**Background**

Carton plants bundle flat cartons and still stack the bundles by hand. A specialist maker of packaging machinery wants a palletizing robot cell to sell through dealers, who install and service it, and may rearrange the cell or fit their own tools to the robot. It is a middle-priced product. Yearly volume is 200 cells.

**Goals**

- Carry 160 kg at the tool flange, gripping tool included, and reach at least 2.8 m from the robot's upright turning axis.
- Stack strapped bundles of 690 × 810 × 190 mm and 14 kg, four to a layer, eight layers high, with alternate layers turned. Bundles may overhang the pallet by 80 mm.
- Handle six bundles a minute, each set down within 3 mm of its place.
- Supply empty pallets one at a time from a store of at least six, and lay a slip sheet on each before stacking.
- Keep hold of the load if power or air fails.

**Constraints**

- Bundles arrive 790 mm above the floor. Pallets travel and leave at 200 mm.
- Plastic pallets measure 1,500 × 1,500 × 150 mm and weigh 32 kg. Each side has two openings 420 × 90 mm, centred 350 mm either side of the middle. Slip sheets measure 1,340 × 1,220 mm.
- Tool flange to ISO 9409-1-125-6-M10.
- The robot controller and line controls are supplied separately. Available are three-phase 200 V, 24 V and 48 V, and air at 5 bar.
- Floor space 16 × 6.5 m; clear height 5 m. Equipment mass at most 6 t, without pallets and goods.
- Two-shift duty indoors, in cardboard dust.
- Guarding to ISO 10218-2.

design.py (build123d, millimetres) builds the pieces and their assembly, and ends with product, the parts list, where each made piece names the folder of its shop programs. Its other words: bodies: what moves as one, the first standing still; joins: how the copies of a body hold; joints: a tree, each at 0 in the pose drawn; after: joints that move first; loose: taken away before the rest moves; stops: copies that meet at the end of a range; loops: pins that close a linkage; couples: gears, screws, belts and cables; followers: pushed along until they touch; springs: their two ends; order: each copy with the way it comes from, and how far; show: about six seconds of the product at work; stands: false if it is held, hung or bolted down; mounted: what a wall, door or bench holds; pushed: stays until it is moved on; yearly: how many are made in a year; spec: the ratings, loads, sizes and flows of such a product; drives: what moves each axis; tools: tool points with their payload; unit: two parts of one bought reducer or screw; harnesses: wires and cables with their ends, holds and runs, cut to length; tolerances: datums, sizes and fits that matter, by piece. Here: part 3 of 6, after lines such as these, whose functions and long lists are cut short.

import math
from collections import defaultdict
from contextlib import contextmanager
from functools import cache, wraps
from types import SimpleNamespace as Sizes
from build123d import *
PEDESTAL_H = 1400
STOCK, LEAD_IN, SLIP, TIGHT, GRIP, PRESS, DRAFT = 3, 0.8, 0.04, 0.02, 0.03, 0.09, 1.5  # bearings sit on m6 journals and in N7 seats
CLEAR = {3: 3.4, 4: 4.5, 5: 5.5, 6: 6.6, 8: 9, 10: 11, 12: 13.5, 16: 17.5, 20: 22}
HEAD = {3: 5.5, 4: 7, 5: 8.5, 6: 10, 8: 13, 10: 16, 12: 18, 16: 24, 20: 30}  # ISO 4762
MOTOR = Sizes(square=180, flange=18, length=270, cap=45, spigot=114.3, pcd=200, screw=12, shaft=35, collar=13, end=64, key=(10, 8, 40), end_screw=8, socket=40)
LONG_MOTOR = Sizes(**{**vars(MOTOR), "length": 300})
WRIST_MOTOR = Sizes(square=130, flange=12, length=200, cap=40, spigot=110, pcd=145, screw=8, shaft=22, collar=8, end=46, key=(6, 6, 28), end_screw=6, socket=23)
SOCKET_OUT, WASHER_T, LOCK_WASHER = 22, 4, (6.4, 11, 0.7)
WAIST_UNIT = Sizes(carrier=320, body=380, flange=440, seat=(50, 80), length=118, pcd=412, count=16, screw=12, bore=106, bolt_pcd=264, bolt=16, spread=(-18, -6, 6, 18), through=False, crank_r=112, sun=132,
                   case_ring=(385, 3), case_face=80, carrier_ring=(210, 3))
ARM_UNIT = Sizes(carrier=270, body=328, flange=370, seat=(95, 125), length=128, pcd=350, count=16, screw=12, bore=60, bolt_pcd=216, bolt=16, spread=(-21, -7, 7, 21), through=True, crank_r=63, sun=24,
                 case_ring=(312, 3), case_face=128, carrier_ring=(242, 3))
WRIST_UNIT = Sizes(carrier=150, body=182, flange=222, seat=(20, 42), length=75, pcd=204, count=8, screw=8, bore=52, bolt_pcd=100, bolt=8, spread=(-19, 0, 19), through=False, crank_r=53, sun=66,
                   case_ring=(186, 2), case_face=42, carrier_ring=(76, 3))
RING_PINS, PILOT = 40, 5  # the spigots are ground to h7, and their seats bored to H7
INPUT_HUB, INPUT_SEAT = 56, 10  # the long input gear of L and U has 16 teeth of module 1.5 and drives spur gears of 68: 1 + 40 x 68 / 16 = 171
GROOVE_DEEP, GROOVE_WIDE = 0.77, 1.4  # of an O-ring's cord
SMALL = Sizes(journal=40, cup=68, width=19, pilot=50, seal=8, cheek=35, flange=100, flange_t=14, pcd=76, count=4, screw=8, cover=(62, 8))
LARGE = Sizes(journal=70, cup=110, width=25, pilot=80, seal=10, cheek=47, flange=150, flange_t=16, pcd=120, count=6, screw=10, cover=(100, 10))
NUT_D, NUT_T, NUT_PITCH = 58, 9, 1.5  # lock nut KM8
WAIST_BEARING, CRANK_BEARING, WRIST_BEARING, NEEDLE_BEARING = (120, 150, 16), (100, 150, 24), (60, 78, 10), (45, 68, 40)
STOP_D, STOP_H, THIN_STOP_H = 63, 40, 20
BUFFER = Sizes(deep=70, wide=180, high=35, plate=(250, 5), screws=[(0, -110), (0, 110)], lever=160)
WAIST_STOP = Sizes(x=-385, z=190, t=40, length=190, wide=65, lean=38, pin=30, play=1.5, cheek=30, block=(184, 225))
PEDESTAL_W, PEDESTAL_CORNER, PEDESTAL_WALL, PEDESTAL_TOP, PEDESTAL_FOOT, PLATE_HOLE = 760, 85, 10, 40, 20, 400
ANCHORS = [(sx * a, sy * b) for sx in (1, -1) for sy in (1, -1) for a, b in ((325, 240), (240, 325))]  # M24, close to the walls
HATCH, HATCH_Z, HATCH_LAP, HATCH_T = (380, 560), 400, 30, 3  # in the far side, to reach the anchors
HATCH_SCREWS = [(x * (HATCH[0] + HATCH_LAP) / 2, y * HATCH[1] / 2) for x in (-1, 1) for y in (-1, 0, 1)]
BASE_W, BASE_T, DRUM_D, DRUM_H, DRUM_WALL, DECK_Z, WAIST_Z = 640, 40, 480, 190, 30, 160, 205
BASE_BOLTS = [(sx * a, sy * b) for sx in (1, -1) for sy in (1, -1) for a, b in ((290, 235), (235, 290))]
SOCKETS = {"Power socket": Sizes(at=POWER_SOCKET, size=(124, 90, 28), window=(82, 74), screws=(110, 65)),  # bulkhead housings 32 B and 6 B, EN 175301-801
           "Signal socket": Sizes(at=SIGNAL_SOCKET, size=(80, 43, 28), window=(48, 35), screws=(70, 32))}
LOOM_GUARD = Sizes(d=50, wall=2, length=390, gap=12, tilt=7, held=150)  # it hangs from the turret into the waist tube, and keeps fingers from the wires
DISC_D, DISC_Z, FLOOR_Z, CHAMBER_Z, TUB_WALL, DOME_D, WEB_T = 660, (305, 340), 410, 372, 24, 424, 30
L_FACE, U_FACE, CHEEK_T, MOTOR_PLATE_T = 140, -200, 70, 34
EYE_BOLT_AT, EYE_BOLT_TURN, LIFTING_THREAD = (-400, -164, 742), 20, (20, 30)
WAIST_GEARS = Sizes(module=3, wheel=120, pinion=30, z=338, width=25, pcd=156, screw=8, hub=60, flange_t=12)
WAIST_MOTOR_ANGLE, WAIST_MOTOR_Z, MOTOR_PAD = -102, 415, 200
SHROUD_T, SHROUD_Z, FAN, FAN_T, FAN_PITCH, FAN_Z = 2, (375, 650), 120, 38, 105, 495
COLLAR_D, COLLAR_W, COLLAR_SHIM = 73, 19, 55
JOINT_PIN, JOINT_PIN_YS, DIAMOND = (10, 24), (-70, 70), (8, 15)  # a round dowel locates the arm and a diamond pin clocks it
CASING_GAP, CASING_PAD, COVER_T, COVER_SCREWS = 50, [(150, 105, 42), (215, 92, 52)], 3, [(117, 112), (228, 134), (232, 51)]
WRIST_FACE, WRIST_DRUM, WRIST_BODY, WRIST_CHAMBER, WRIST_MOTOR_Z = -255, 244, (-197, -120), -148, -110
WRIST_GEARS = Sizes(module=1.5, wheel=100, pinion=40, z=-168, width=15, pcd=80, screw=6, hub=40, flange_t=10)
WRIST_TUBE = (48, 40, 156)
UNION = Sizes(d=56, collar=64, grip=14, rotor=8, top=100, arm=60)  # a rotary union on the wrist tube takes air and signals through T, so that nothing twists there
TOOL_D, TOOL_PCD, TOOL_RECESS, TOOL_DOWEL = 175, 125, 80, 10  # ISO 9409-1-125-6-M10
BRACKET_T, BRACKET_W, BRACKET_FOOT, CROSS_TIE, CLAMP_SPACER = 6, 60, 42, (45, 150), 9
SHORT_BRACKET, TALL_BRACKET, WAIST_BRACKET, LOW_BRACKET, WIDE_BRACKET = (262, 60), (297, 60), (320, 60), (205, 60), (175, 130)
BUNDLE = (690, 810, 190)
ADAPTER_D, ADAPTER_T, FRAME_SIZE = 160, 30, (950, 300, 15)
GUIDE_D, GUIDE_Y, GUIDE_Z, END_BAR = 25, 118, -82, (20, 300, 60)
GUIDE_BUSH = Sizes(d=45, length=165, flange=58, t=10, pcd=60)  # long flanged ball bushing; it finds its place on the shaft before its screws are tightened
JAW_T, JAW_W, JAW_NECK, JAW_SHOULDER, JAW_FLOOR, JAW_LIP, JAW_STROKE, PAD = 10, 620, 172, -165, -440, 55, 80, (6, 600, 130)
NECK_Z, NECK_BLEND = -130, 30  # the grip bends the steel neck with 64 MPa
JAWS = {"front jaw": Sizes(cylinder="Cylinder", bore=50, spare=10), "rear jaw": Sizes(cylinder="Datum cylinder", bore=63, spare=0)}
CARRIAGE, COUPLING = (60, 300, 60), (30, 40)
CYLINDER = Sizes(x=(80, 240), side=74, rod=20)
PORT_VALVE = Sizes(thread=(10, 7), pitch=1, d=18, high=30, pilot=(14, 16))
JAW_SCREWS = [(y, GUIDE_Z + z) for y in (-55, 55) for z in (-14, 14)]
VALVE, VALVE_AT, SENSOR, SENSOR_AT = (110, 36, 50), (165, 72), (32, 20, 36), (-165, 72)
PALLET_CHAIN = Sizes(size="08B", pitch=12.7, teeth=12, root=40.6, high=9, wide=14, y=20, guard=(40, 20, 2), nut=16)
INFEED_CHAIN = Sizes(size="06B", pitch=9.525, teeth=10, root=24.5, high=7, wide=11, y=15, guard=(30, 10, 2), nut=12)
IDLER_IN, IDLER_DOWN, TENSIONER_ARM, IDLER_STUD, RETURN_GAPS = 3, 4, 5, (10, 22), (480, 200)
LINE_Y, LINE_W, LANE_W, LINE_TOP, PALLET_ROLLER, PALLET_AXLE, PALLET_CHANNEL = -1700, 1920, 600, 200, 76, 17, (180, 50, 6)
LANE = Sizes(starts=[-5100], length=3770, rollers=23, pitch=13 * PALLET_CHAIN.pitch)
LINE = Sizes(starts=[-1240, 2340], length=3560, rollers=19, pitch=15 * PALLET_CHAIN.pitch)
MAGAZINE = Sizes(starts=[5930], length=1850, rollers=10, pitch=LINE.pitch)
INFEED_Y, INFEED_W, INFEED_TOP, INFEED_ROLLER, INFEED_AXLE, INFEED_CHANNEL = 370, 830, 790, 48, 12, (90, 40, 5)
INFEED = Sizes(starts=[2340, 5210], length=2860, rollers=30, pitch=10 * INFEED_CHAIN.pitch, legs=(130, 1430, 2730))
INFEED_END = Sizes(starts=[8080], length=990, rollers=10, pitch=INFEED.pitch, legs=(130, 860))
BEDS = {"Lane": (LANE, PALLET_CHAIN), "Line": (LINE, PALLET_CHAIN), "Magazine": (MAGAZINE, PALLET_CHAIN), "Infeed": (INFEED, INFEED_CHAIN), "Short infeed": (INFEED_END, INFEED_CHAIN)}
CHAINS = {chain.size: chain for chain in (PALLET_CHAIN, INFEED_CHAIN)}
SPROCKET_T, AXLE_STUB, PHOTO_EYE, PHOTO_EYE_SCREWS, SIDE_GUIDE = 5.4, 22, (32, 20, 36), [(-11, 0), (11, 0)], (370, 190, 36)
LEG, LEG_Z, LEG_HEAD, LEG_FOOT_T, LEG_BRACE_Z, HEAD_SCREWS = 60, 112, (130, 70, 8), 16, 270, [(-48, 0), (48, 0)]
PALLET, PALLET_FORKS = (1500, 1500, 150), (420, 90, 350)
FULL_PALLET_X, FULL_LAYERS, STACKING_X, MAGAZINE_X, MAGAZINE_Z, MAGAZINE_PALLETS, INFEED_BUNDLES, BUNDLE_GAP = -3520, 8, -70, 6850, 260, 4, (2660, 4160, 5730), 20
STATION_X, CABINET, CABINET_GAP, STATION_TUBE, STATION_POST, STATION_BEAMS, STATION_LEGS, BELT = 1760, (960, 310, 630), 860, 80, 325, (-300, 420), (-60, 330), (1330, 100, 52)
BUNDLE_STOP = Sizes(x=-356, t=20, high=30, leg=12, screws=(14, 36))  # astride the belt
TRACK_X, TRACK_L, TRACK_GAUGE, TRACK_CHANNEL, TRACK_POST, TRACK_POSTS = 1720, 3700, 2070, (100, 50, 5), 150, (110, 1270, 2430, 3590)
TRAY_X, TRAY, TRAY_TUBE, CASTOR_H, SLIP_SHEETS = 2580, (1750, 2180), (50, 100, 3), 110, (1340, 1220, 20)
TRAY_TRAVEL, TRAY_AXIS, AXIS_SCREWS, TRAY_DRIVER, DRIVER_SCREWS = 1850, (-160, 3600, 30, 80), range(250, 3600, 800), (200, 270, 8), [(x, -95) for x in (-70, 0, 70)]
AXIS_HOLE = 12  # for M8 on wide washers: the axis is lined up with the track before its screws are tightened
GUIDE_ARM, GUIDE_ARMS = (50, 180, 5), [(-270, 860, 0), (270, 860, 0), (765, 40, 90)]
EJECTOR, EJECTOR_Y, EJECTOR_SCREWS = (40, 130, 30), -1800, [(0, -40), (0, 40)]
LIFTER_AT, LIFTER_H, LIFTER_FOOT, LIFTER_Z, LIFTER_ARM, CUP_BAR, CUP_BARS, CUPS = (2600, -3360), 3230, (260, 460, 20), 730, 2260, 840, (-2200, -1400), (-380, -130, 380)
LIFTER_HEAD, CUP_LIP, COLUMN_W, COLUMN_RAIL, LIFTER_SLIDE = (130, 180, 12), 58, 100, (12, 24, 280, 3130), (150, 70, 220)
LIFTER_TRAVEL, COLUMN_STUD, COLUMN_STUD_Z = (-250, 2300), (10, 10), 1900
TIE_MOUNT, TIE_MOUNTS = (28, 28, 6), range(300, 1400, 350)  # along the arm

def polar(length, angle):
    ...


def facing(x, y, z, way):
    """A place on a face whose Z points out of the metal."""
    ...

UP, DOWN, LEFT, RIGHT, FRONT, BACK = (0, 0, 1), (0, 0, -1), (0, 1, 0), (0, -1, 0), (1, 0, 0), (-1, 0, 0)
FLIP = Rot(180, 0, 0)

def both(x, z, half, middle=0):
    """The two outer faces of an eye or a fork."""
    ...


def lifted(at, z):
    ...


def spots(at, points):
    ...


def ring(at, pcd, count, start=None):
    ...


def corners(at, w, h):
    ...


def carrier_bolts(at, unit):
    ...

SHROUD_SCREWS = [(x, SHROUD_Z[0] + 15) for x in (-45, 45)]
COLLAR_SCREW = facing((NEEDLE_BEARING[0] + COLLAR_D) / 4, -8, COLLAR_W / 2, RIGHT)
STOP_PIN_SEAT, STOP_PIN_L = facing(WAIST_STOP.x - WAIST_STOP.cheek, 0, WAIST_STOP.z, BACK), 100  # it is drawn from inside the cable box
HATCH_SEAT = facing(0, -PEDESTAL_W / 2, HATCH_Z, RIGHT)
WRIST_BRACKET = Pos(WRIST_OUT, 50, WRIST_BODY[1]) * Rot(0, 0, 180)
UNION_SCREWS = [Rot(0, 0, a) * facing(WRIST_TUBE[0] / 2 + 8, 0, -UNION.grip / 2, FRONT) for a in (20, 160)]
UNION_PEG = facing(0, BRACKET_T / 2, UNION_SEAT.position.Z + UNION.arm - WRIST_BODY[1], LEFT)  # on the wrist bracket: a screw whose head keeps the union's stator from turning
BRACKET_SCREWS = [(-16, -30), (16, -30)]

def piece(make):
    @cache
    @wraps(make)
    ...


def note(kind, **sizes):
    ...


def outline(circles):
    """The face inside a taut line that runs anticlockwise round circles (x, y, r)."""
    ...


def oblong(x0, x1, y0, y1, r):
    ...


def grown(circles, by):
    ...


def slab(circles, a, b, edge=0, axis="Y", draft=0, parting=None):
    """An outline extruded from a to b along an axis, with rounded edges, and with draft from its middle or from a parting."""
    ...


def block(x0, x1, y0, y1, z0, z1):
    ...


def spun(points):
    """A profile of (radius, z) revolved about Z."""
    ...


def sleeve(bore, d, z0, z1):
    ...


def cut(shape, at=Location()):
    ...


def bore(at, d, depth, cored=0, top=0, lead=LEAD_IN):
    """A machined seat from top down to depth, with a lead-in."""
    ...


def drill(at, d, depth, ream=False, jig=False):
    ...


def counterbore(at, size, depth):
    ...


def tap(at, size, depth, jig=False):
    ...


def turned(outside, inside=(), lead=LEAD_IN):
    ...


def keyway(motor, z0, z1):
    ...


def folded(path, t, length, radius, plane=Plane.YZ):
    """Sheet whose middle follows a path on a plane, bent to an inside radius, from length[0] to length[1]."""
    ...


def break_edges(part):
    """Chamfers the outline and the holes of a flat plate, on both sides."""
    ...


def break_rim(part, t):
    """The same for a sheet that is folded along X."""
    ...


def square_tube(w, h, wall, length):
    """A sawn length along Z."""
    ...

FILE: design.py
@piece
def make_motor_shroud():
    """Leads the fan's air round the waist motor; drawn about the motor's axis."""
    side, face = MOTOR_PAD / 2 + 4, MOTOR_PAD / 2 + SHROUD_T / 2
    outer = facing(0, -MOTOR_PAD / 2 - SHROUD_T, 0, RIGHT)
    with BuildPart() as part:
        folded([(-side, 50), (-side, -face), (side, -face), (side, 50)], SHROUD_T, SHROUD_Z, SHROUD_T, Plane.XY)
        for s in (1, -1):
            cut(block(min(s * 65, s * 200), max(s * 65, s * 200), -200, 200, 0, WAIST_MOTOR_Z + 4))
        cut(sleeve(0, FAN - 6, -5, 1), outer * Pos(0, FAN_Z))
        cut(sleeve(0, CLEAR[6], -5, 1), spots(outer, SHROUD_SCREWS))
        cut(block(-65, 65, -200, -50, SHROUD_Z[1] - 65, 900))  # the motor's sockets stand here
        cut(sleeve(0, CLEAR[4], -5, 1), corners(outer * Pos(0, FAN_Z), FAN_PITCH, FAN_PITCH))
    return part.part


def bracket_screw(high):
    """The hole for the screw of a bracket's cable clamp."""
    return facing(0, 0, high - 16, LEFT)


LOOM_SCREW, BRANCH_SCREW = Pos(-10, 0) * bracket_screw(WAIST_BRACKET[0]) * FLIP * Rot(0, 0, 90 + LOOM_GUARD.tilt), Pos(-10, 0) * bracket_screw(SHORT_BRACKET[0]) * Rot(0, 0, 90)
GUARD_SCREW = LOOM_SCREW * Pos(-LOOM_GUARD.held, 0)


def cable_bracket(high, wide, tie_at=None, holes=None):
    with BuildPart() as part:
        folded([(-BRACKET_FOOT, BRACKET_T / 2), (0, BRACKET_T / 2), (0, high)], BRACKET_T, (-wide / 2, wide / 2), BRACKET_T)
        cut(sleeve(0, CLEAR[6], 0, BRACKET_T), spots(Location(), BRACKET_SCREWS))
        if tie_at:
            for s in (1, -1):
                cut(block(0, wide, -50, 10, -1, 40), Pos(s * (BRACKET_W + wide) / 2 - wide / 2, 0))
            cut(block(-3, 3, -5, 5, -6, 6), spots(tie_at, [(-9, 0), (9, 0)]))  # slots for ties
            tap(UNION_PEG, 6, BRACKET_T + 2, jig=True)
        else:
            cut(sleeve(0, CLEAR[10], -5, 5), holes or bracket_screw(high))
    return part.part


@piece
def make_casing_cover():
    with BuildPart() as part:
        with BuildSketch():
            add(outline(CASING_PAD))
            with Locations(*COVER_SCREWS):
                Circle(CLEAR[5] / 2, mode=Mode.SUBTRACT)
        extrude(amount=COVER_T)
    return part.part


@piece
def make_short_bracket():
    return cable_bracket(*SHORT_BRACKET)


@piece
def make_tall_bracket():
    return cable_bracket(*TALL_BRACKET)


@piece
def make_waist_bracket():
    return cable_bracket(*WAIST_BRACKET, holes=[LOOM_SCREW, BRANCH_SCREW, GUARD_SCREW])


@piece
def make_low_bracket():
    return cable_bracket(*LOW_BRACKET)


@piece
def make_wrist_bracket():
    return cable_bracket(*WIDE_BRACKET, Pos(CROSS_TIE[0], 0, CROSS_TIE[1]) * Rot(0, 90, 0))


# ======== Gripper ========

FRAME_TOP, FRAME_UNDER = Pos(0, 0, -ADAPTER_T), -ADAPTER_T - FRAME_SIZE[2]
HALVES = [Location(), Rot(0, 0, 180)]
END_BAR_X, JAW_X = (FRAME_SIZE[0] - END_BAR[0]) / 2, BUNDLE[0] / 2 + PAD[0]
END_BAR_SCREWS = [(END_BAR_X, y) for y in (-80, 0, 80)]
BUSH_SEATS = [facing(JAW_X, y, GUIDE_Z, FRONT) for y in (-GUIDE_Y, GUIDE_Y)]
ROD_END = facing(JAW_X - CARRIAGE[0] - COUPLING[1], 0, GUIDE_Z, FRONT)
CYLINDER_SCREWS = [(x, y) for x in (CYLINDER.x[0] + 30, CYLINDER.x[1] - 15) for y in (-28, 28)]
CYLINDER_PORTS = {"open": facing(CYLINDER.x[0] + 12, 0, GUIDE_Z - CYLINDER.side / 2, DOWN), "shut": facing(CYLINDER.x[1] - 28, 0, GUIDE_Z - CYLINDER.side / 2, DOWN) * HALVES[1]}
PORT_FITTINGS = {"open": "Pilot tee", "shut": "Check valve"}
VALVE_SCREWS = [(VALVE_AT[0] + x, VALVE_AT[1]) for x in (-40, 40)]
SENSOR_SCREWS = [(SENSOR_AT[0] + x, SENSOR_AT[1]) for x in (-10, 10)]
GRIPPER_TIES = [FRAME_TOP * Pos(76, 52) * Rot(0, 0, 25), FRAME_TOP * Pos(0, 95) * HALVES[1]]


@piece
def make_tool_adapter():
    with BuildPart() as part:
        turned([(ADAPTER_D, -ADAPTER_T, 0), (TOOL_RECESS - SLIP, 0, PILOT)], [(44, -ADAPTER_T, PILOT)])
        drill(ring(Location(), TOOL_PCD, 6), CLEAR[10], ADAPTER_T + 1)
        drill(Pos(TOOL_PCD / 2, 0), TOOL_DOWEL, 13, ream=True)
    return part.part


@piece
def make_gripper_frame():
    with BuildPart() as part:
        with BuildSketch(Plane.XY.offset(FRAME_UNDER)):
            RectangleRounded(*FRAME_SIZE[:2], 8)
            Circle(22, mode=Mode.SUBTRACT)
            with GridLocations(650, 0, 2, 1):
                RectangleRounded(170, 210, 20, mode=Mode.SUBTRACT)
            with Locations((-160, -85), (160, -85)):
                SlotOverall(110, 50, mode=Mode.SUBTRACT)
        extrude(amount=FRAME_SIZE[2])
        through = FRAME_SIZE[2] + 1
        drill(ring(FRAME_TOP, TOOL_PCD, 6), CLEAR[10], through)
        drill(spots([h * FRAME_TOP for h in HALVES], END_BAR_SCREWS), CLEAR[8], through)
        drill(spots([h * FRAME_TOP for h in HALVES], CYLINDER_SCREWS), CLEAR[6], through)
        drill(spots(FRAME_TOP, VALVE_SCREWS + SENSOR_SCREWS), CLEAR[4], through)
        tap(GRIPPER_TIES, 10, through + 3, jig=True)
        break_edges(part)
    return part.part


@piece
def make_end_bar():
    t, w, h = END_BAR
    with BuildPart() as part:
        add(block(END_BAR_X - t / 2, END_BAR_X + t / 2, -w / 2, w / 2, FRAME_UNDER - h, FRAME_UNDER))
        seats = [facing(END_BAR_X - t / 2, y, GUIDE_Z, BACK) for y in (-GUIDE_Y, GUIDE_Y)]
        bore(seats, GUIDE_D, t / 2)
        drill(lifted(seats, -t / 2), CLEAR[8], t / 2 + 0.5)
        tap(spots(Pos(0, 0, FRAME_UNDER), END_BAR_SCREWS), 8, 18, jig=True)
    return part.part


@piece
def make_guide_shaft():
    with BuildPart() as part:
        with BuildSketch(Plane.YZ):
            Circle((GUIDE_D - 0.02) / 2)
        extrude(amount=END_BAR_X, both=True)
        tap([facing(END_BAR_X, 0, 0, FRONT), facing(-END_BAR_X, 0, 0, BACK)], 8, 18, jig=True)
    return part.part


@piece
def make_jaw_carriage():
    t, w, h = CARRIAGE
    with BuildPart() as part:
        add(block(JAW_X - t, JAW_X, -w / 2, w / 2, GUIDE_Z - h / 2, GUIDE_Z + h / 2))
        bore(BUSH_SEATS, GUIDE_BUSH.d + 0.5, t + 0.5)
        tap(ring(BUSH_SEATS, GUIDE_BUSH.pcd, 4), 6, 17)
        counterbore(facing(JAW_X, 0, GUIDE_Z, FRONT), 10, t - 0.5)
        tap([facing(JAW_X, y, z, FRONT) for y, z in JAW_SCREWS], 8, 18)
    return part.part


def jaw_blade(floor, notch):
    """A jaw seen from the bundle: its neck passes between the guide bushes, and its lower edge has a notch."""
    side = [(JAW_W / 2, floor), (JAW_W / 2, JAW_SHOULDER), (JAW_NECK / 2, NECK_Z), (JAW_NECK / 2, GUIDE_Z + CARRIAGE[2] / 2)]
    with BuildSketch(mode=Mode.PRIVATE) as blade:
        Polygon(*side, *[(-y, z) for y, z in side[::-1]], align=None)
        with Locations((0, JAW_FLOOR)):
            Rectangle(notch[0], 2 * notch[1], mode=Mode.SUBTRACT)
        fillet([corner for corner in blade.vertices() if abs(corner.Y - NECK_Z) > 1], JAW_T / 2)
        fillet([corner for corner in blade.vertices() if abs(corner.Y - NECK_Z) < 1], NECK_BLEND)
        with Locations(*JAW_SCREWS):
            Circle(CLEAR[8] / 2, mode=Mode.SUBTRACT)
    return blade.sketch


@piece
def make_jaw():
    x, floor, top = JAW_X + JAW_T / 2, JAW_FLOOR - JAW_T / 2, GUIDE_Z + CARRIAGE[2] / 2
    blade = jaw_blade(floor - 2 * JAW_T, (BELT[1] + 40, BUNDLE_STOP.high))  # the station's belt passes through the notch
    with BuildPart() as part:
        folded([(x, top), (x, floor), (x - JAW_LIP, floor)], JAW_T, (-JAW_W / 2, JAW_W / 2), 1.5 * JAW_T, Plane.XZ)
        extrude(Plane.YZ.offset(x - JAW_LIP - 1) * blade, JAW_LIP + JAW_T, dir=FRONT, mode=Mode.INTERSECT)
    return part.part


@piece
def make_datum_jaw():
    blade = jaw_blade(JAW_FLOOR, (BELT[1] + 50, BUNDLE_STOP.high + 5))  # the station's bundle stop passes through the notch
    with BuildPart() as part:
        extrude(blade, JAW_T, dir=UP)
    return part.part


@piece
def make_jaw_pad():
    with BuildPart() as part:
        with BuildSketch():
            RectangleRounded(PAD[1], PAD[2], 10)
        extrude(amount=PAD[0])
    return part.part


# ======== Pedestal ========

def pedestal_plan(inset):
    a, b = PEDESTAL_W / 2 - inset, PEDESTAL_W / 2 - PEDESTAL_CORNER - 0.4 * inset
    return [(-a, -b), (-b, -a), (b, -a), (a, -b), (a, b), (b, a), (-b, a), (-a, b)]


def pedestal_plate(t):
    with BuildSketch() as plan:
        Polygon(*pedestal_plan(0), align=None)
        fillet(plan.vertices(), 25)
        Circle(PLATE_HOLE / 2, mode=Mode.SUBTRACT)
    extrude(plan.sketch, t)


def half_shell():
    half = pedestal_plan(PEDESTAL_WALL / 2)[:4]
    folded([(half[0][0], 0), *half, (half[3][0], 0)], PEDESTAL_WALL, (PEDESTAL_FOOT, PEDESTAL_H - PEDESTAL_TOP), 1.5 * PEDESTAL_WALL, Plane.XY)


@piece
def make_pedestal_shell():
    with BuildPart() as part:
        half_shell()
    return part.part


@piece
def make_pedestal_hatch_shell():
    with BuildPart() as part:
        half_shell()
        with BuildSketch(Plane(HATCH_SEAT)):
            RectangleRounded(*HATCH, 80)
        extrude(amount=-PEDESTAL_WALL, mode=Mode.SUBTRACT)
        tap(spots(HATCH_SEAT, HATCH_SCREWS), 6, PEDESTAL_WALL + 2, jig=True)
    return part.part


@piece
def make_pedestal_hatch():
    return plate(*(side + 2 * HATCH_LAP for side in HATCH), HATCH_T, HATCH_SCREWS, CLEAR[6], deburred=True)


@piece
def make_pedestal_foot():
    with BuildPart() as part:
        pedestal_plate(PEDESTAL_FOOT)
        with Locations(*ANCHORS):
            Hole(13)
    return part.part


@piece
def make_stop_lever():
    stop = WAIST_STOP
    with BuildPart() as part:
        with BuildSketch():
            add(outline([(0, 0, stop.wide / 2), (0, stop.length, stop.wide / 2)]))
        extrude(amount=stop.t)
        drill(Pos(0, 0, stop.t), stop.pin + 0.5, stop.t + 1)
    return part.part


@piece
def make_pedestal_top():
    with BuildPart() as part:
        pedestal_plate(PEDESTAL_TOP)
        tap(spots(Pos(0, 0, PEDESTAL_TOP), BASE_BOLTS), 20, PEDESTAL_TOP + 5, jig=True)
        break_edges(part)
    return part.part


# ======== Bought units ========

@cache
def make_screw(size, length):
    with BuildPart() as part:
        add(spun([(0, -length), (size / 2 - 0.6, -length), (size / 2, 0.6 - length), (size / 2, 0), (HEAD[size] / 2, 0), (HEAD[size] / 2, 0.9 * size), (0.44 * HEAD[size], size), (0, size)]))
        with BuildSketch(Plane.XY.offset(size)):
            RegularPolygon(0.41 * size, 6, major_radius=False)
        extrude(amount=-0.55 * size, mode=Mode.SUBTRACT)
    return part.part


@cache
def make_hex_screw(length):
    """M10, threaded up to the head."""
    with BuildPart() as part:
        with BuildSketch():
            RegularPolygon(8, 6, major_radius=False)
        extrude(amount=6.4)
        add(spun([(0, -length), (4.4, -length), (5, 0.6 - length), (5, 0), (0, 0)]))
    return part.part


@cache
def make_set_screw(size, length):
    with BuildPart() as part:
        add(spun([(0, -length), (size / 2 - 0.6, -length), (size / 2, 0.6 - length), (size / 2, 0), (0, 0)]))
        with BuildSketch():
            RegularPolygon(size / 4, 6, major_radius=False)
        extrude(amount=-0.39 * length, mode=Mode.SUBTRACT)
    return part.part


@cache
def make_ring(inside, d, width):
    """Seals, bushes, washers, dowels and end covers."""
    with BuildPart() as part:
        add(sleeve(inside, d, 0, width))
    return part.part


@piece
def make_diamond_pin():
    """Its head is relieved along X, which points to the round dowel."""
    (d, length), (wide, high) = JOINT_PIN, DIAMOND
    with BuildPart() as part:
        add(sleeve(0, d, 0, length / 2))
        with BuildSketch(Plane.XY.offset(length / 2)):
            Circle(d / 2)
            Polygon((wide / 2, 0), (0, high / 2), (-wide / 2, 0), (0, -high / 2), align=None, mode=Mode.INTERSECT)
        extrude(amount=length / 2)
        chamfer(part.faces().sort_by(Axis.Z)[0].edges() + part.faces().sort_by(Axis.Z)[-1].edges(), LEAD_IN)
    return part.part


@cache
def make_bearing_ring(size, outer, race=None):
    inside, d, width = size
    middle = race or (inside + d) / 2
    return make_ring(middle + SLIP, d, width) if outer else make_ring(inside, middle - SLIP, width)


@cache
def make_taper_ring(large, cup):
    """Cup, or cone with its rollers, of a tapered roller bearing; the cone's back face is up."""
    kit = LARGE if large else SMALL
    r0, r1, w = kit.journal / 2, kit.cup / 2, kit.width
    small, big = r0 + 0.55 * (r1 - r0), r0 + 0.85 * (r1 - r0)
    with BuildPart() as part:
        add(spun([(small + 0.02, 0), (r1, 0), (r1, w - 3), (big + 0.02, w - 3)] if cup else [(r0, 0), (small, 0), (big, w - 3), (r0 + 5, w - 1), (r0 + 5, w), (r0, w)]))
    return part.part


@piece
def make_lock_nut():
    with BuildPart() as part:
        add(spun([(SMALL.journal / 2, 0), (SMALL.pilot / 2, 0), (NUT_D / 2, 2), (NUT_D / 2, NUT_T), (SMALL.journal / 2, NUT_T)]))
        with PolarLocations(NUT_D / 2, 4):
            Box(5, 6, 3 * NUT_T, mode=Mode.SUBTRACT)
    return part.part


MOTORS = {"Motor": MOTOR, "Long motor": LONG_MOTOR, "Wrist motor": WRIST_MOTOR}


def motor_layout(m):
    """Heights from the flange face: stator, brake and encoder; the bore of the housing; the two sockets."""
    back = m.length - m.cap
    return Sizes(stator=(m.flange + 12, back - 62), brake=(back - 54, back - 20), encoder=(back + 4, m.length - 10), back=back, bore=m.square - 26,
                 power=facing(-28, -m.square / 2 - SOCKET_OUT, back - 28, RIGHT), signal=facing(28, -m.square / 2 - SOCKET_OUT, back - 28, RIGHT))


@cache
def make_motor_housing(kind):
    m = MOTORS[kind]
    inside = motor_layout(m)
    with BuildPart() as part:
        with BuildSketch():
            RectangleRounded(m.square, m.square, 12)
            with PolarLocations(m.pcd / 2, 4, 45):
                Circle(CLEAR[m.screw] / 2, mode=Mode.SUBTRACT)
        extrude(amount=m.flange)
        for z0, z1, less in ((m.flange, inside.stator[1], 8), (inside.stator[1], inside.back, 2)):
            with BuildSketch(Plane.XY.offset(z0)) as body:
                Rectangle(m.square - less, m.square - less)
                chamfer(body.vertices(), m.square / 7)
                with PolarLocations(m.pcd / 2, 4, 45):
                    Circle(HEAD[m.screw] / 2 + 5, mode=Mode.SUBTRACT)
            extrude(amount=z1 - z0)
        add(slab([(0, 0, 0.31 * m.square)], inside.back - 10, m.length, 6, "Z"))
        add(sleeve(0, m.spigot - SLIP, -3, 0))
        add([inside.power * sleeve(0, m.socket, -SOCKET_OUT - 5, 0), inside.signal * sleeve(0, 20, -SOCKET_OUT - 5, 0)])
        cut(sleeve(0, inside.bore, m.flange + 4, inside.brake[1]))
        cut(sleeve(0, 0.62 * m.square - 10, inside.encoder[0], m.length - 4))
        cut(sleeve(0, m.shaft + 6, -5, inside.back + 5))
        cut(sleeve(0, 2 * m.shaft + 10, 0, 16), [Pos(0, 0, m.flange - 12), Pos(0, 0, inside.brake[1])])
        cut(sleeve(m.spigot + 3, m.spigot + 11.4, 0, 2.4))
    return part.part


@cache
def make_motor_rotor(kind):
    m = MOTORS[kind]
    inside, (w, h, length) = motor_layout(m), m.key
    with BuildPart() as part:
        add(sleeve(0, m.shaft - 0.02, -m.end, -m.collar))
        add(sleeve(0, m.shaft + 5 - SLIP, -m.collar, inside.back))
        add(sleeve(0, 0.55 * inside.bore, inside.stator[0] + 12, inside.stator[1] - 12))  # magnets
        add(sleeve(0, 0.7 * inside.bore, inside.brake[0] + 6, inside.brake[0] + 10))  # brake disc
        add(sleeve(0, 10, inside.back, inside.encoder[0] + 14))
        add(sleeve(0, 44, inside.encoder[0] + 14, inside.encoder[0] + 16))  # code disc
        add(block(0, m.shaft / 2 + 0.4 * h, 0.02 - w / 2, w / 2 - 0.02, 3 - m.end, 3 - m.end + length))  # key
        cut(sleeve(0, m.end_screw, -m.end, 24 - m.end))
    return part.part


@cache
def make_motor_stator(kind):
    inside = motor_layout(MOTORS[kind])
    z0, z1 = inside.stator
    with BuildPart() as part:
        add(sleeve(0.55 * inside.bore + 2, inside.bore, z0 + 12, z1 - 12))
        add(sleeve(0.55 * inside.bore + 10, inside.bore - 16, z0, z1))  # end windings
    return part.part


@cache
def make_motor_brake(kind):
    inside = motor_layout(MOTORS[kind])
    with BuildPart() as part:
        add(sleeve(MOTORS[kind].shaft + 12, inside.bore - 10, *inside.brake))
        cut(sleeve(0, 0.7 * inside.bore + 3, inside.brake[0] + 5.7, inside.brake[0] + 10.3))
    return part.part


@cache
def make_motor_bearing(kind):
    return make_ring(MOTORS[kind].shaft + 5, 2 * MOTORS[kind].shaft + 10, 16)


@cache
def make_motor_encoder(kind):
    z0, z1 = motor_layout(MOTORS[kind]).encoder
    with BuildPart() as part:
        add(sleeve(12, 60, z0, z1))
        cut(sleeve(0, 47, z0 + 13, z0 + 17))
    return part.part


REDUCERS = {"Waist": WAIST_UNIT, "Arm": ARM_UNIT, "Wrist": WRIST_UNIT}
CENTRE_GEARS = {"Waist": (WAIST_GEARS, WAIST_GEARS.z - WAIST_Z, CHAMBER_Z - WAIST_Z, WAIST_BEARING), "Wrist": (WRIST_GEARS, WRIST_GEARS.z - WRIST_FACE, WRIST_CHAMBER - WRIST_FACE, WRIST_BEARING)}


def reducer_layout(u):
    """From the output face: seal, main bearing, two discs, main bearing. A hollow unit's spur gears lie behind these, a solid one's in its output face."""
    step = round((u.length - 22) / 5)
    z = [16 + k * step for k in range(6)]
    return Sizes(z=z, step=step, race=u.carrier + 0.55 * (u.body - u.carrier), pin=round(u.body / 40), crank=round(u.body / 15), spur=2 * u.crank_r - u.sun - 1,
                 gears=(1, z[0] - 2) if u.through else (z[4] + 4, z[5]))


def posts(u, grow=0):
    """The three posts of the carrier, which pass through windows in the discs."""
    with BuildSketch() as sketch:
        for post in (60, 180, 300):
            SlotArc(Edge.make_circle(u.bolt_pcd / 2, start_angle=post + u.spread[0], end_angle=post + u.spread[-1]), 2 * u.bolt + grow)
    return sketch.sketch


def ring_groove(at, inside, cord):
    cut(sleeve(inside, inside + 2 * GROOVE_WIDE * cord, -GROOVE_DEEP * cord, 0), at)


@cache
def make_reducer_case(kind):
    u = REDUCERS[kind]
    inside = reducer_layout(u)
    with BuildPart() as part:
        add(sleeve(inside.race, u.body - SLIP, 8, u.length))
        add(sleeve(inside.race, u.flange, *u.seat))
        add(sleeve(u.carrier + inside.pin + 2, inside.race + 1, inside.z[1], inside.z[3]))
        add([a * sleeve(0, inside.pin, inside.z[1] + 1, inside.z[3] - 1) for a in ring(Location(), u.carrier + inside.pin + 3, RING_PINS)])
        cut(sleeve(0, CLEAR[u.screw], *u.seat), ring(Location(), u.pcd, u.count))
        ring_groove(Pos(0, 0, u.case_face), *u.case_ring)
    return part.part


@cache
def make_reducer_carrier(kind):
    u = REDUCERS[kind]
    inside, bolts = reducer_layout(u), carrier_bolts(Location(), u)
    with BuildPart() as part:
        add(sleeve(u.bore, u.carrier - SLIP, 0, inside.z[1]))
        extrude(Plane.XY.offset(inside.z[1]) * posts(u), 2 * inside.step, dir=UP)
        add(sleeve(u.bore, u.carrier - SLIP, inside.z[3], inside.z[4]))
        add([sleeve(u.carrier - 6, u.carrier + 6, z, z + 2) for z in (inside.z[0] - 2, inside.z[4])])  # shoulders of the main bearings
        cut(sleeve(0, inside.crank, 6, u.length), ring(Location(), 2 * u.crank_r, 3, 0))
        cut(sleeve(0, inside.spur + 11, 0, inside.gears[1] + 1) if u.through else sleeve(0, inside.spur + 4, inside.z[4], u.length), ring(Location(), 2 * u.crank_r, 3, 0))
        cut(sleeve(0, CLEAR[u.bolt], 0, u.length) if u.through else sleeve(0, u.bolt, 0, 2.2 * u.bolt), bolts)
        ring_groove(FLIP, *u.carrier_ring)
    return part.part


@cache
def make_reducer_main_bearing(kind):
    inside = reducer_layout(REDUCERS[kind])
    return make_ring(REDUCERS[kind].carrier, inside.race, inside.step)


@cache
def make_reducer_seal(kind):
    return make_ring(REDUCERS[kind].carrier - 1.2, reducer_layout(REDUCERS[kind]).race, 5)


@cache
def make_reducer_disc(kind):
    u = REDUCERS[kind]
    inside = reducer_layout(u)
    with BuildPart() as part:
        with BuildSketch():
            Circle(u.carrier / 2 + 1)
            Circle(u.bore / 2 + 3, mode=Mode.SUBTRACT)
            with PolarLocations(u.carrier / 2 + 0.5 * inside.pin, RING_PINS - 1):
                Circle(0.9 * inside.pin, mode=Mode.SUBTRACT)
            with PolarLocations(u.crank_r, 3):
                Circle(0.7 * inside.crank, mode=Mode.SUBTRACT)
            add(posts(u, 5), mode=Mode.SUBTRACT)
        extrude(amount=inside.step - 1)
    return part.part


@cache
def make_reducer_crankshaft(kind):
    inside = reducer_layout(REDUCERS[kind])
    with BuildPart() as part:
        add(sleeve(0, inside.crank, 6, max(inside.z[4], inside.gears[1])))
        add(sleeve(0, 1.4 * inside.crank, inside.z[1], inside.z[3]))
        add(sleeve(0, inside.spur, *inside.gears))
    return part.part


@cache
def make_reducer_input(kind):
    u = REDUCERS[kind]
    inside = reducer_layout(u)
    with BuildPart() as part:
        if kind in CENTRE_GEARS:  # hollow, with a flange for the centre gear and a journal above it
            gears, seat, ceiling, bearing = CENTRE_GEARS[kind]
            add(sleeve(u.bore, u.sun, inside.z[4] + 0.05, seat))
            add(sleeve(u.bore, gears.pcd + 3 * gears.screw, seat - gears.flange_t, seat))
            add(sleeve(u.bore, bearing[0], seat, ceiling + bearing[2]))
            add(sleeve(u.bore - 3, u.bore + 2, inside.z[4] + 0.05, inside.z[5]))
            add(sleeve(u.bore - 3, u.bore - 2 * SLIP, inside.z[3] + 2, inside.z[5]))
            cut(sleeve(0, gears.screw, seat - gears.flange_t, seat), ring(Location(), gears.pcd, 6))
        else:  # keyed on the motor's shaft; it reaches through the unit to the spur gears
            face = u.seat[1] + MOTOR_PLATE_T
            tip = face - MOTOR.end
            add(sleeve(MOTOR.shaft, INPUT_HUB, tip, face - MOTOR.collar - 1))
            keyway(MOTOR, tip, face)
            add([sleeve(CLEAR[MOTOR.end_screw], d, z, tip) for d, z in ((INPUT_HUB, tip - 10), (u.sun, inside.gears[0]))])
            cut(sleeve(0, HEAD[MOTOR.end_screw] + 1, 0, INPUT_SEAT))
    return part.part


@cache
def make_o_ring(inside, cord):
    with BuildPart() as part:
        Torus((inside + cord) / 2, cord / 2)
    return part.part


@cache
def make_plug(size, length, across, high, nose=0):
    """Grease plugs, screw-in sockets and fittings: a thread, a hexagon and a nose."""
    with BuildPart() as part:
        with BuildSketch():
            RegularPolygon(across / 2, 6, major_radius=False)
        extrude(amount=high)
        add(sleeve(0, size, -length, high + nose))
    return part.part


@piece
def make_loom_guard():
    with BuildPart() as part:
        add(sleeve(LOOM_GUARD.d - 2 * LOOM_GUARD.wall, LOOM_GUARD.d, 0, LOOM_GUARD.length))
        fillet(part.edges().filter_by(GeomType.CIRCLE), LEAD_IN)
    return part.part


@piece
def make_tie_mount():
    wide, long, high = TIE_MOUNT
    with BuildPart() as part:
        add([block(-wide / 2, wide / 2, -long / 2, long / 2, 0, 2), block(-4, 4, -6, 6, 2, high)])
        cut(block(-4, 4, -3, 3, 2, high - 1.5))
    return part.part


@cache
def make_cable_clamp(d):
    """Two halves that are screwed shut round the cable, which runs along X. Its origin is the tip of the M10 screw in its nut."""
    with BuildPart() as part:
        add(sleeve(0, 16, -5, 12))
        with Locations((0, 0, -5 - d / 2)):
            Cylinder(d / 2 + 4, 18, rotation=(0, 90, 0))
            Box(14, d + 26, 6)
            Cylinder(d / 2, 18, rotation=(0, 90, 0), mode=Mode.SUBTRACT)
        cut(sleeve(0, 10, -2, 12))
    return part.part


@cache
def make_nut(size, across, high, collar=0):
    with BuildPart() as part:
        with BuildSketch():
            RegularPolygon(across / 2, 6, major_radius=False)
            Circle(size / 2, mode=Mode.SUBTRACT)
        extrude(amount=high)
        if collar:
            add(sleeve(size, 0.9 * across, high, high + collar))
    return part.part


@piece
def make_pin_collar():
    with BuildPart() as part:
        add(sleeve(NEEDLE_BEARING[0], COLLAR_D, 0, COLLAR_W))
        cut(block(0, COLLAR_D, -0.8, 0.8, 0, COLLAR_W))
        cut(spun([(0, -40), (4, -40), (4, -8), (CLEAR[8] / 2, -8), (CLEAR[8] / 2, 0), (6.8, 0), (6.8, 30), (0, 30)]), COLLAR_SCREW)
    return part.part


def stop_pad(high):
    with BuildPart() as part:
        add(spun([(0, -16), (5, -16), (5, 0), (STOP_D / 2, 0), (STOP_D / 2, high - 12), (STOP_D / 2 - 4, high), (0, high)]))
    return part.part


@piece
def make_stop_pad():
    return stop_pad(STOP_H)


@piece
def make_thin_stop_pad():
    return stop_pad(THIN_STOP_H)


@piece
def make_buffer():
    with BuildPart() as part:
        add(plate(BUFFER.deep, *BUFFER.plate, BUFFER.screws))
        with BuildSketch():
            RectangleRounded(BUFFER.deep, BUFFER.wide, 6)
        extrude(amount=BUFFER.high)
    return part.part


@piece
def make_stop_pin():
    with BuildPart() as part:
        Cylinder(WAIST_STOP.pin / 2, STOP_PIN_L, align=(Align.CENTER, Align.CENTER, Align.MAX))
        chamfer(part.edges().filter_by(GeomType.CIRCLE), 1.5)
        cut(sleeve(0, 16, -24, 0))  # thread for the puller
    return part.part


@piece
def make_eye_bolt():
    size, length = LIFTING_THREAD
    with BuildPart() as part:
        add(spun([(0, -length), (size / 2, -length), (size / 2, 0), (20, 0), (20, 7), (10, 14), (0, 14)]))
        with Locations((0, 0, 37)):
            Torus(28, 8, rotation=(90, 0, 0))
    return part.part


@piece
def make_hoist_ring():
    (size, length), pivot, half, leg = LIFTING_THREAD, 22, 32, 55
    with BuildPart() as part:
        add(spun([(0, -length), (size / 2, -length), (size / 2, 0), (22, 0), (22, 34), (15, 34), (15, 50), (0, 50)]))
        with BuildLine(Plane.XY.offset(pivot)) as bail:
            Line((half, 0), (half, leg))
            ThreePointArc((half, leg), (0, leg + half), (-half, leg))
            Line((-half, leg), (-half, 0))
        with BuildSketch(Plane.XZ) as bar, Locations((half, pivot)):
            Circle(7)
        sweep(bar.sketch, bail.wire())
        with Locations((0, 0, pivot)):
            Cylinder(9, 2 * half + 16, rotation=(0, 90, 0))
    return part.part


@piece
def make_union_rotor():
    with BuildPart() as part:
        add([sleeve(0, UNION.collar, -UNION.grip, UNION.rotor), sleeve(0, UNION.d / 2 - SLIP, UNION.rotor, UNION.top - 20), sleeve(0, UNION.d - 14, UNION.top - 20, UNION.top - 10)])
        cut(sleeve(0, WRIST_TUBE[0], -UNION.grip, 0))
        cut(sleeve(0, 5, -10, 0), UNION_SCREWS)
    return part.part


@piece
def make_union_stator():
    tip = WRIST_BRACKET.position.Y - BRACKET_T / 2 - 1
    with BuildPart() as part:
        add(slab([(0, 0, UNION.d / 2)], UNION.rotor + SLIP, UNION.top, (0, 2), "Z"))
        add(block(-10, 10, 0, tip, UNION.arm - 4, UNION.arm + 4))  # forked torque arm
        cut(block(-HEAD[6] / 2 - 0.1, HEAD[6] / 2 + 0.1, tip - 7, tip, 0, UNION.top))
        cut(sleeve(0, UNION.d / 2, 0, UNION.top - 20))
        cut(sleeve(0, UNION.d - 13, UNION.top - 20 - SLIP, UNION.top - 9))
    return part.part


@piece
def make_fan():
    with BuildPart() as part:
        with BuildSketch():
            RectangleRounded(FAN, FAN, 6)
            Circle(FAN / 2 - 3, mode=Mode.SUBTRACT)
            Circle(24)
            with PolarLocations(40, 7):
                Rectangle(44, 3, rotation=25)
            RectangleRounded(FAN, FAN, 6, mode=Mode.INTERSECT)
            with GridLocations(FAN_PITCH, FAN_PITCH, 2, 2):
                Circle(CLEAR[4] / 2, mode=Mode.SUBTRACT)
        extrude(amount=FAN_T)
        add([sleeve(d, d + 4, FAN_T - 2, FAN_T) for d in (60, 76, 92, 106)])  # finger guard
    return part.part


@cache
def make_base_socket(name):
    socket = SOCKETS[name]
    w, h = socket.window
    with BuildPart() as part:
        with BuildSketch():
            RectangleRounded(*socket.size[:2], 4)
            with GridLocations(*socket.screws, 2, 2):
                Circle(CLEAR[4] / 2, mode=Mode.SUBTRACT)
        extrude(amount=5)
        with BuildSketch(Plane.XY.offset(5)):
            RectangleRounded(w + 10, h + 8, 5)
            RectangleRounded(w, h, 3, mode=Mode.SUBTRACT)
            with GridLocations(w / 9, h / 4, 8, 3):
                Circle(1.25)
        extrude(amount=socket.size[2] - 5)
        with BuildSketch():
            RectangleRounded(w - 1, h - 1, 2)
        extrude(amount=-12)
    return part.part


@cache
def make_cylinder_barrel(jaw):
    (x0, x1), half = CYLINDER.x, CYLINDER.side / 2
    with BuildPart() as part:
        add(slab(oblong(-half, half, GUIDE_Z - half, GUIDE_Z + half, 4), x0, x1, 0, "X"))
        cut(sleeve(0, JAWS[jaw].bore, x0 + 20, x0 + 45 + JAW_STROKE), facing(0, 0, GUIDE_Z, FRONT))
        cut(sleeve(0, CYLINDER.rod, x0 + 20, x1), facing(0, 0, GUIDE_Z, FRONT))
        cut(sleeve(0, 6, -14, 0), spots(Pos(0, 0, FRAME_UNDER), CYLINDER_SCREWS))
        cut(sleeve(0, PORT_VALVE.thread[0], -PORT_VALVE.thread[1] - 2, 0), list(CYLINDER_PORTS.values()))
    return part.part


@cache
def make_cylinder_piston(jaw):
    axis, back = facing(0, 0, GUIDE_Z, FRONT), CYLINDER.x[0] + 20 + JAWS[jaw].spare
    with BuildPart() as part:
        add(axis * sleeve(0, JAWS[jaw].bore - 0.1, back, back + 25))
        add(axis * sleeve(0, CYLINDER.rod - 0.1, back + 25, ROD_END.position.X))
        cut(sleeve(0, 10, -22, 0), ROD_END)
    return part.part


@cache
def make_port_fitting(d):
    """A check valve or a tee: the hose comes in at its end, and the pilot hose at its side."""
    (size, length), (out, z) = PORT_VALVE.thread, PORT_VALVE.pilot
    with BuildPart() as part:
        add(make_plug(size, length, 14, 6))
        add([sleeve(0, d, 6, PORT_VALVE.high), facing(0, 0, z, FRONT) * sleeve(0, 10, 0, out)])
    return part.part


@piece
def make_floating_joint():
    d, length = COUPLING
    with BuildPart() as part:
        add([sleeve(0, 10, -16, 0), sleeve(0, d, 0, length)])
        cut(sleeve(0, 10, length - 22, length))
    return part.part


@piece
def make_guide_bush():
    bush = GUIDE_BUSH
    with BuildPart() as part:
        add(plate(bush.flange, bush.flange, bush.t, [polar(bush.pcd / 2, a) for a in (45, 135, 225, 315)], CLEAR[6]))
        add(sleeve(0, bush.d, bush.t - bush.length, 0))
        cut(sleeve(0, GUIDE_D + SLIP, -bush.length, bush.t))
    return part.part


def screwed_box(size, at, screws):
    with BuildPart() as part:
        with BuildSketch(Plane.XY.offset(FRAME_UNDER)), Locations(at):
            RectangleRounded(*size[:2], 3)
        extrude(amount=-size[2])
        cut(sleeve(0, 4, -14, 0), spots(Pos(0, 0, FRAME_UNDER), screws))
    return part.part


@piece
def make_valve():
    return screwed_box(VALVE, VALVE_AT, VALVE_SCREWS)


@piece
def make_bundle_sensor():
    return screwed_box(SENSOR, SENSOR_AT, SENSOR_SCREWS)


# ======== The cell ========

def tube(w, h, wall, length):
    with BuildPart() as part:
        square_tube(w, h, wall, length)
    return part.part


def plate(w, h, t, holes=(), d=CLEAR[8], deburred=False):
    with BuildPart() as part:
        with BuildSketch():
            RectangleRounded(w, h, 4)
            if holes:
                with Locations(*holes):
                    Circle(d / 2, mode=Mode.SUBTRACT)
        extrude(amount=t)
        if deburred:
            break_edges(part)
    return part.part


def channel(section, length):
    """Along X, the back of its web at y = 0 and its flanges toward +Y."""
    high, wide, wall = section
    note("sawn", section={"type": "channel", "w": high, "h": wide, "wall": wall}, length=length)
    with BuildSketch(Plane.YZ) as profile:
        Rectangle(wide, high, align=(Align.MIN, Align.CENTER))
        with Locations((wall, 0)):
            Rectangle(wide, high - 2 * wall, align=(Align.MIN, Align.CENTER), mode=Mode.SUBTRACT)
    extrude(profile.sketch, length)


def roller_xs(run):
    return [run.length / 2 + (k - (run.rollers - 1) / 2) * run.pitch for k in range(run.rollers)]


def return_sprockets(run, chain):
    """The tensioner's and the idler's: x along the bed, z from the rollers' axles."""
    first, *_, last = roller_xs(run)
    return [(x, -IDLER_DOWN * chain.pitch) for x in (first + IDLER_IN * chain.pitch, last - IDLER_IN * chain.pitch)]


def stud_seats(run, chain, roller_z):
    """On a rail's web: the tensioner's hub and the idler."""
    (near, z), (far, _) = return_sprockets(run, chain)
    return [facing(x, 0, roller_z + z, RIGHT) for x in (near + TENSIONER_ARM * chain.pitch, far)]

PHOTO_EYE_SEAT = Pos(STACKING_X - PALLET[0] / 2 - LINE.starts[0], 28, PALLET_CHANNEL[0] / 2)
SHEET_EYE_SEAT = Pos(TRAY_X + PALLET[0] / 2 - LINE.starts[1], 28, PALLET_CHANNEL[0] / 2)  # at the rear edge, as a post of the track stands at the front one


def pallet_rail(run):
    high, _, wall = PALLET_CHANNEL
    roller_z = LINE_TOP - PALLET_ROLLER / 2 - high / 2
    with BuildPart() as part:
        channel(PALLET_CHANNEL, run.length)
        drill([facing(x, 0, roller_z, RIGHT) for x in roller_xs(run)], PALLET_AXLE, wall + 0.5)
        drill(stud_seats(run, PALLET_CHAIN, roller_z), CLEAR[IDLER_STUD[0]], wall + 0.5)
        if run is LINE:
            tap(spots([PHOTO_EYE_SEAT, SHEET_EYE_SEAT], PHOTO_EYE_SCREWS), 4, wall + 2, jig=True)
    return part.part


INFEED_RAIL_Z = INFEED_TOP - 7 - INFEED_CHANNEL[0] / 2
# Each infeed bed is a zone: it halts a bundle at its eye until the zone ahead is free, so the next bundle waits 340 behind the one at the stop
INFEED_EYE_SEAT = Pos(95, 24, INFEED_CHANNEL[0] / 2)
LEG_TOP, LEG_Y = INFEED_RAIL_Z - INFEED_CHANNEL[0] / 2 - LEG_HEAD[2], (INFEED_W + INFEED_CHANNEL[1]) / 2


def infeed_rail(run):
    high, wide, wall = INFEED_CHANNEL
    roller_z = INFEED_TOP - INFEED_ROLLER / 2 - INFEED_RAIL_Z
    with BuildPart() as part:
        channel(INFEED_CHANNEL, run.length)
        drill([facing(x, 0, roller_z, RIGHT) for x in roller_xs(run)], INFEED_AXLE, wall + 0.5)
        drill(stud_seats(run, INFEED_CHAIN, roller_z), CLEAR[IDLER_STUD[0]], wall + 0.5)
        tap(spots(INFEED_EYE_SEAT, PHOTO_EYE_SCREWS), 4, wall + 2, jig=True)
        drill(spots([facing(x, wide / 2, -high / 2, DOWN) for x in run.legs], HEAD_SCREWS), CLEAR[8], wall + 0.5)
    return part.part


@piece
def make_lane_rail():
    return pallet_rail(LANE)


@piece
def make_line_rail():
    return pallet_rail(LINE)


@piece
def make_magazine_rail():
    return pallet_rail(MAGAZINE)


@piece
def make_infeed_rail():
    return infeed_rail(INFEED)


@piece
def make_short_infeed_rail():
    return infeed_rail(INFEED_END)


@cache
def make_roller(d, axle, between, driven=False):
    chain, end = INFEED_CHAIN if d == INFEED_ROLLER else PALLET_CHAIN, between / 2
    with BuildPart() as part:
        add(sleeve(0, d, chain.guard[0] + 2 - end, end - 5))
        add(sleeve(0, chain.root, chain.y - SPROCKET_T / 2 - end, chain.y + SPROCKET_T / 2 - end))
        add(sleeve(0, axle + 8, -end if driven else 0.1 - end, end - 0.1))  # collars of the axle, which stands still
        add(sleeve(0, axle - 0.2, -end if driven else -end - 12, end + 12))
        if driven:
            add(sleeve(0, chain.nut, -end - AXLE_STUB, -end))
    return part.part


@cache
def make_chain(bed):
    run, chain = BEDS[bed]
    first, *_, last = roller_xs(run)
    roots = [(x, z, chain.root / 2) for x, z in ((first, 0), *return_sprockets(run, chain), (last, 0))]
    with BuildPart() as part:
        add(slab(grown(roots, chain.high), -chain.wide / 2, chain.wide / 2))
        cut(slab(roots, -SPROCKET_T / 2 - 0.1, SPROCKET_T / 2 + 0.1))
        cut(slab(grown(roots, -1.6), -chain.wide, chain.wide))  # the side plates straddle the sprockets
    return part.part


@cache
def make_idler(size, sprung=False):
    """A sprocket on a stud, or on an arm that a spring in its hub presses down."""
    chain, (stud, length) = CHAINS[size], IDLER_STUD
    arm = -TENSIONER_ARM * chain.pitch * sprung
    with BuildPart() as part:
        add([sleeve(0, stud, -length, 0), sleeve(0, 0.75 * chain.root, 0, chain.y + 8)])
        if sprung:
            add(slab([(0, 0, 8), (arm, 0, 8)], 2, 8, axis="Z"))
            add(Pos(arm, 0) * sleeve(0, 14, 2, chain.y + 8))
        add(Pos(arm, 0) * sleeve(0, chain.root, chain.y - SPROCKET_T / 2, chain.y + SPROCKET_T / 2))
    return part.part


def angle_bar(section, length):
    """Along X; its short leg laps onto the rail."""
    wide, high, wall = section
    note("sawn", section={"type": "angle", "w": wide, "h": high, "wall": wall}, length=length)
    with BuildPart() as part:
        with BuildSketch(Plane.YZ):
            Rectangle(wide, wall, align=Align.MIN)
            Rectangle(wall, high, align=Align.MIN)
        extrude(amount=length)
    return part.part


@cache
def make_chain_guard(bed):
    """It also keeps the chain in mesh."""
    run, chain = BEDS[bed]
    return angle_bar(chain.guard, run.length)


@cache
def make_return_guide(bed):
    run, chain = BEDS[bed]
    return angle_bar(chain.guard, run.length - sum(RETURN_GAPS))


@piece
def make_photo_eye():
    return plate(*PHOTO_EYE, PHOTO_EYE_SCREWS, CLEAR[4])


@piece
def make_side_guide():
    (length, high, foot), t = SIDE_GUIDE, 3
    with BuildPart() as part:
        folded([(-foot, t / 2), (-t / 2, t / 2), (-t / 2, high)], t, (0, length), t)
        with BuildSketch(Plane.XZ), Locations((length / 2, high / 2 + 10)), GridLocations(32, 32, 11, 5):
            Circle(9)
        extrude(amount=t, mode=Mode.SUBTRACT)
        break_rim(part, t)
    return part.part


@piece
def make_leg_gusset():
    with BuildPart() as part:
        with BuildSketch():
            Polygon((LEG_HEAD[0] / 2, 0), (-LEG_HEAD[0] / 2, 0), (-LEG / 2, -100), (LEG / 2, -100), align=None)
        extrude(amount=4)
    return part.part


@piece
def make_leg():
    return tube(LEG, LEG, 3, LEG_TOP - LEG_Z)


@piece
def make_leg_brace():
    return tube(40, 60, 3, 2 * LEG_Y - LEG)


@piece
def make_leg_head():
    return plate(*LEG_HEAD, HEAD_SCREWS)


@piece
def make_leg_foot():
    with BuildPart() as part:
        add(plate(LEG, LEG, LEG_FOOT_T))
        tap(Pos(0, 0, LEG_FOOT_T), 16, LEG_FOOT_T + 4, jig=True)
    return part.part


@piece
def make_levelling_foot():
    with BuildPart() as part:
        add(spun([(0, 0), (40, 0), (40, 8), (14, 22), (8, 22), (8, LEG_Z + 20), (0, LEG_Z + 20)]))
    return part.part


@piece
def make_cabinet():
    (length, deep, high), t = CABINET, 2
    with BuildPart() as part:
        folded([(deep / 2 - t, t / 2), ((t - deep) / 2, t / 2), ((t - deep) / 2, high - t / 2), (deep / 2 - t, high - t / 2)], t, (-length / 2, length / 2), t)
    return part.part


@piece
def make_cabinet_side():
    return plate(CABINET[0], CABINET[2], 2, deburred=True)


@piece
def make_cabinet_end():
    return plate(CABINET[1], CABINET[2], 2, deburred=True)


@piece
def make_station_beam():
    return tube(STATION_TUBE, STATION_TUBE, 3, CABINET_GAP)


@piece
def make_station_post():
    return tube(LEG, LEG, 3, STATION_POST)


BELT_X = -220
BELT_DRIVE_X = BELT_X + 105 - BELT[0] / 2
STATION_EYE_SEAT = facing(BUNDLE_STOP.x + 170, BELT[1] / 2, 30, LEFT)  # it looks up at the bundle, which the belt then runs on against the stop


def stop_screws(half):
    return [at for z in BUNDLE_STOP.screws for at in both(BUNDLE_STOP.x - BUNDLE_STOP.t / 2, z, half)]


@piece
def make_bundle_stop():
    (_, wide, high), stop = BELT, BUNDLE_STOP
    with BuildPart() as part:
        with BuildSketch():
            RectangleRounded(wide + 2 * stop.leg, high + stop.high, 3, align=(Align.CENTER, Align.MIN))
            Rectangle(wide, 2 * high + 6, mode=Mode.SUBTRACT)
        extrude(amount=stop.t)
        drill([facing(s * (wide / 2 + stop.leg), z, stop.t / 2, (s, 0, 0)) for s in (1, -1) for z in stop.screws], CLEAR[6], stop.leg + 1, jig=True)
    return part.part


@piece
def make_station_belt():
    length, wide, high = BELT
    with BuildPart() as part:
        add(slab([(BELT_X + 105 + s * (length - high) / 2, high / 2, high / 2) for s in (-1, 1)], -wide / 2, wide / 2))
        cut(sleeve(0, 8, 0, 14), spots([Pos(x, 0) for x in STATION_BEAMS], HEAD_SCREWS))
        cut(sleeve(0, 6, -16, 0), stop_screws(wide / 2))
        cut(sleeve(0, 4, -12, 0), spots(STATION_EYE_SEAT, PHOTO_EYE_SCREWS))
    return part.part


@piece
def make_belt_drive():
    x, half = BELT_DRIVE_X, BELT[1] / 2
    with BuildPart() as part:
        add(block(x - 90, x + 110, -half - 70, half + 70, -15, 65))
        cut(block(x - 20, x + 120, -half, half, -20, 70))
    return part.part


@piece
def make_track_rail():
    with BuildPart() as part:
        channel(TRACK_CHANNEL, TRACK_L)
        drill([facing(x, 0, 0, RIGHT) for x in AXIS_SCREWS], AXIS_HOLE, TRACK_CHANNEL[2] + 0.5)
    return part.part


@piece
def make_track_post():
    return tube(100, 50, 3, TRACK_POST)


@piece
def make_tray_side():
    return tube(*TRAY_TUBE, TRAY[0])


@piece
def make_tray_beam():
    return tube(*TRAY_TUBE, TRAY[1] - 2 * TRAY_TUBE[0])


@piece
def make_tray_deck():
    return plate(TRAY[0] - 40, TRAY[1] / 2 - 20, 3, deburred=True)


@piece
def make_tray_guide():
    return tube(30, 30, 2, TRAY[0] - 60)


@piece
def make_guide_arm():
    return plate(*GUIDE_ARM)


AXIS_SEATS = [facing(x, TRACK_CHANNEL[2], 0, RIGHT) for x in AXIS_SCREWS]
DRIVER_SEAT = facing(TRAY_X - TRACK_X, (TRAY[1] - TRACK_GAUGE) / 2, -DRIVER_SCREWS[0][1], LEFT) * HALVES[1]


@piece
def make_tray_axis():
    """It lies in the far track rail, with its gearmotor at the end."""
    (x0, x1, deep, high), wall = TRAY_AXIS, TRACK_CHANNEL[2]
    with BuildPart() as part:
        add(block(x0, x1, wall, wall + deep, -high / 2, high / 2))
        add(slab([(x0 + 60, 0, high / 2 - 2)], wall + 10, 220, 6))
        cut(sleeve(0, 8, -18, 0), AXIS_SEATS)
    return part.part


@piece
def make_tray_slider():
    x, y, _ = DRIVER_SEAT.position
    with BuildPart() as part:
        add(block(x - TRAY_DRIVER[0] / 2, x + TRAY_DRIVER[0] / 2, TRACK_CHANNEL[2] + TRAY_AXIS[2] + SLIP, y, -TRAY_AXIS[3] / 2, TRAY_AXIS[3] / 2))
        cut(sleeve(0, 8, -15, 0), spots(DRIVER_SEAT, DRIVER_SCREWS))
    return part.part


@piece
def make_tray_driver():
    return plate(*TRAY_DRIVER, DRIVER_SCREWS)


@piece
def make_tray_wheel():
    """Only the bracket is welded to the tray."""
    with BuildPart() as part:
        add(slab([(0, 45, 45)], -36, 15, 3))
        add(slab([(0, 45, 55)], -38, -32, 2))  # flange
        add(slab([(0, 45, 16), (40, CASTOR_H - 4, 4), (-40, CASTOR_H - 4, 4)], -19, 19))
    return part.part


LIFTER_SCREWS, ARM_SCREWS = [(x, y) for x in (-75, 75) for y in (-75, 75)], [(x, y) for x in (-48, 48) for y in (-65, 65)]
SLIDE_FACE = facing(0, LIFTER_SLIDE[1], LIFTER_Z - LIFTER_FOOT[2], LEFT)
SLIDE_BRACKET = facing(LIFTER_SLIDE[0] / 2, 4, SLIDE_FACE.position.Z, FRONT) * Rot(0, 0, 90)
STUD_SEAT = facing(COLUMN_W / 2, -26, COLUMN_STUD_Z, FRONT) * Rot(0, 0, 90)
EJECTOR_SEAT = facing(0, -LEG / 2, EJECTOR_Y - LIFTER_AT[1] - LIFTER_SLIDE[1] - LIFTER_HEAD[2], RIGHT)


@piece
def make_lifter_head():
    return plate(*LIFTER_HEAD, ARM_SCREWS, CLEAR[10])


@piece
def make_lifter_foot():
    with BuildPart() as part:
        add(plate(*LIFTER_FOOT, [(x, y) for x in (-95, 95) for y in (-190, 190)], 22))
        tap(spots(Pos(0, 0, LIFTER_FOOT[2]), LIFTER_SCREWS), 12, LIFTER_FOOT[2] + 4, jig=True)
    return part.part


def column_section(play=0):
    """The column with the guide rails on its two sides."""
    half, (out, wide, z0, z1) = COLUMN_W / 2 + play, COLUMN_RAIL
    return [block(-half, half, -half, half, 15, LIFTER_H), block(-half - out, half + out, half - wide - 2 * play, half, z0, z1)]


@piece
def make_lifter_column():
    with BuildPart() as part:
        add(plate(190, 190, 15, LIFTER_SCREWS, CLEAR[12]))
        add(column_section())
        add(slab([(-88, 12, 5), (88, 12, 5), (44, 250, 5), (-44, 250, 5)], -6, 6, 0, "X"))  # gussets
        cut(block(-22, 22, -51, -45, 120, LIFTER_H - 60))
        add(STUD_SEAT * sleeve(0, COLUMN_STUD[0], 0, COLUMN_STUD[1]))
    return part.part


@piece
def make_lifter_slide():
    (wide, deep, high), z = LIFTER_SLIDE, SLIDE_FACE.position.Z
    with BuildPart() as part:
        add(block(-wide / 2, wide / 2, 0, deep, z - high / 2, z + high / 2))
        add(column_section(SLIP), mode=Mode.SUBTRACT)
        cut(sleeve(0, 10, -17, 0), spots(SLIDE_FACE, ARM_SCREWS))
        cut(sleeve(0, 6, -11, 0), spots(SLIDE_BRACKET, BRACKET_SCREWS))
    return part.part


@piece
def make_lifter_gearmotor():
    with BuildPart() as part:
        add(slab(oblong(-70, 70, 0, 190, 20), -80, 80, 6))
        add(slab([(0, 115, 68)], -330, -60, 10, "X"))
    return part.part


@piece
def make_lifter_arm():
    with BuildPart() as part:
        square_tube(LEG, LEG, 3, LIFTER_ARM)
        tap(spots(EJECTOR_SEAT, EJECTOR_SCREWS), 4, 6, jig=True)
    return part.part


@piece
def make_ejector():
    return plate(*EJECTOR, EJECTOR_SCREWS, CLEAR[4])


@piece
def make_cup_bar():
    with BuildPart() as part:
        square_tube(40, 40, 4, CUP_BAR)
        drill([facing(0, -20, CUP_BAR / 2 + x, RIGHT) for x in CUPS], CLEAR[8], 41)
    return part.part


@piece
def make_suction_cup():
    with BuildPart() as part:
        add(spun([(0, -52), (4, -52), (4, 0), (9, 0), (9, 40), (30, CUP_LIP), (0, 50)]))
    return part.part
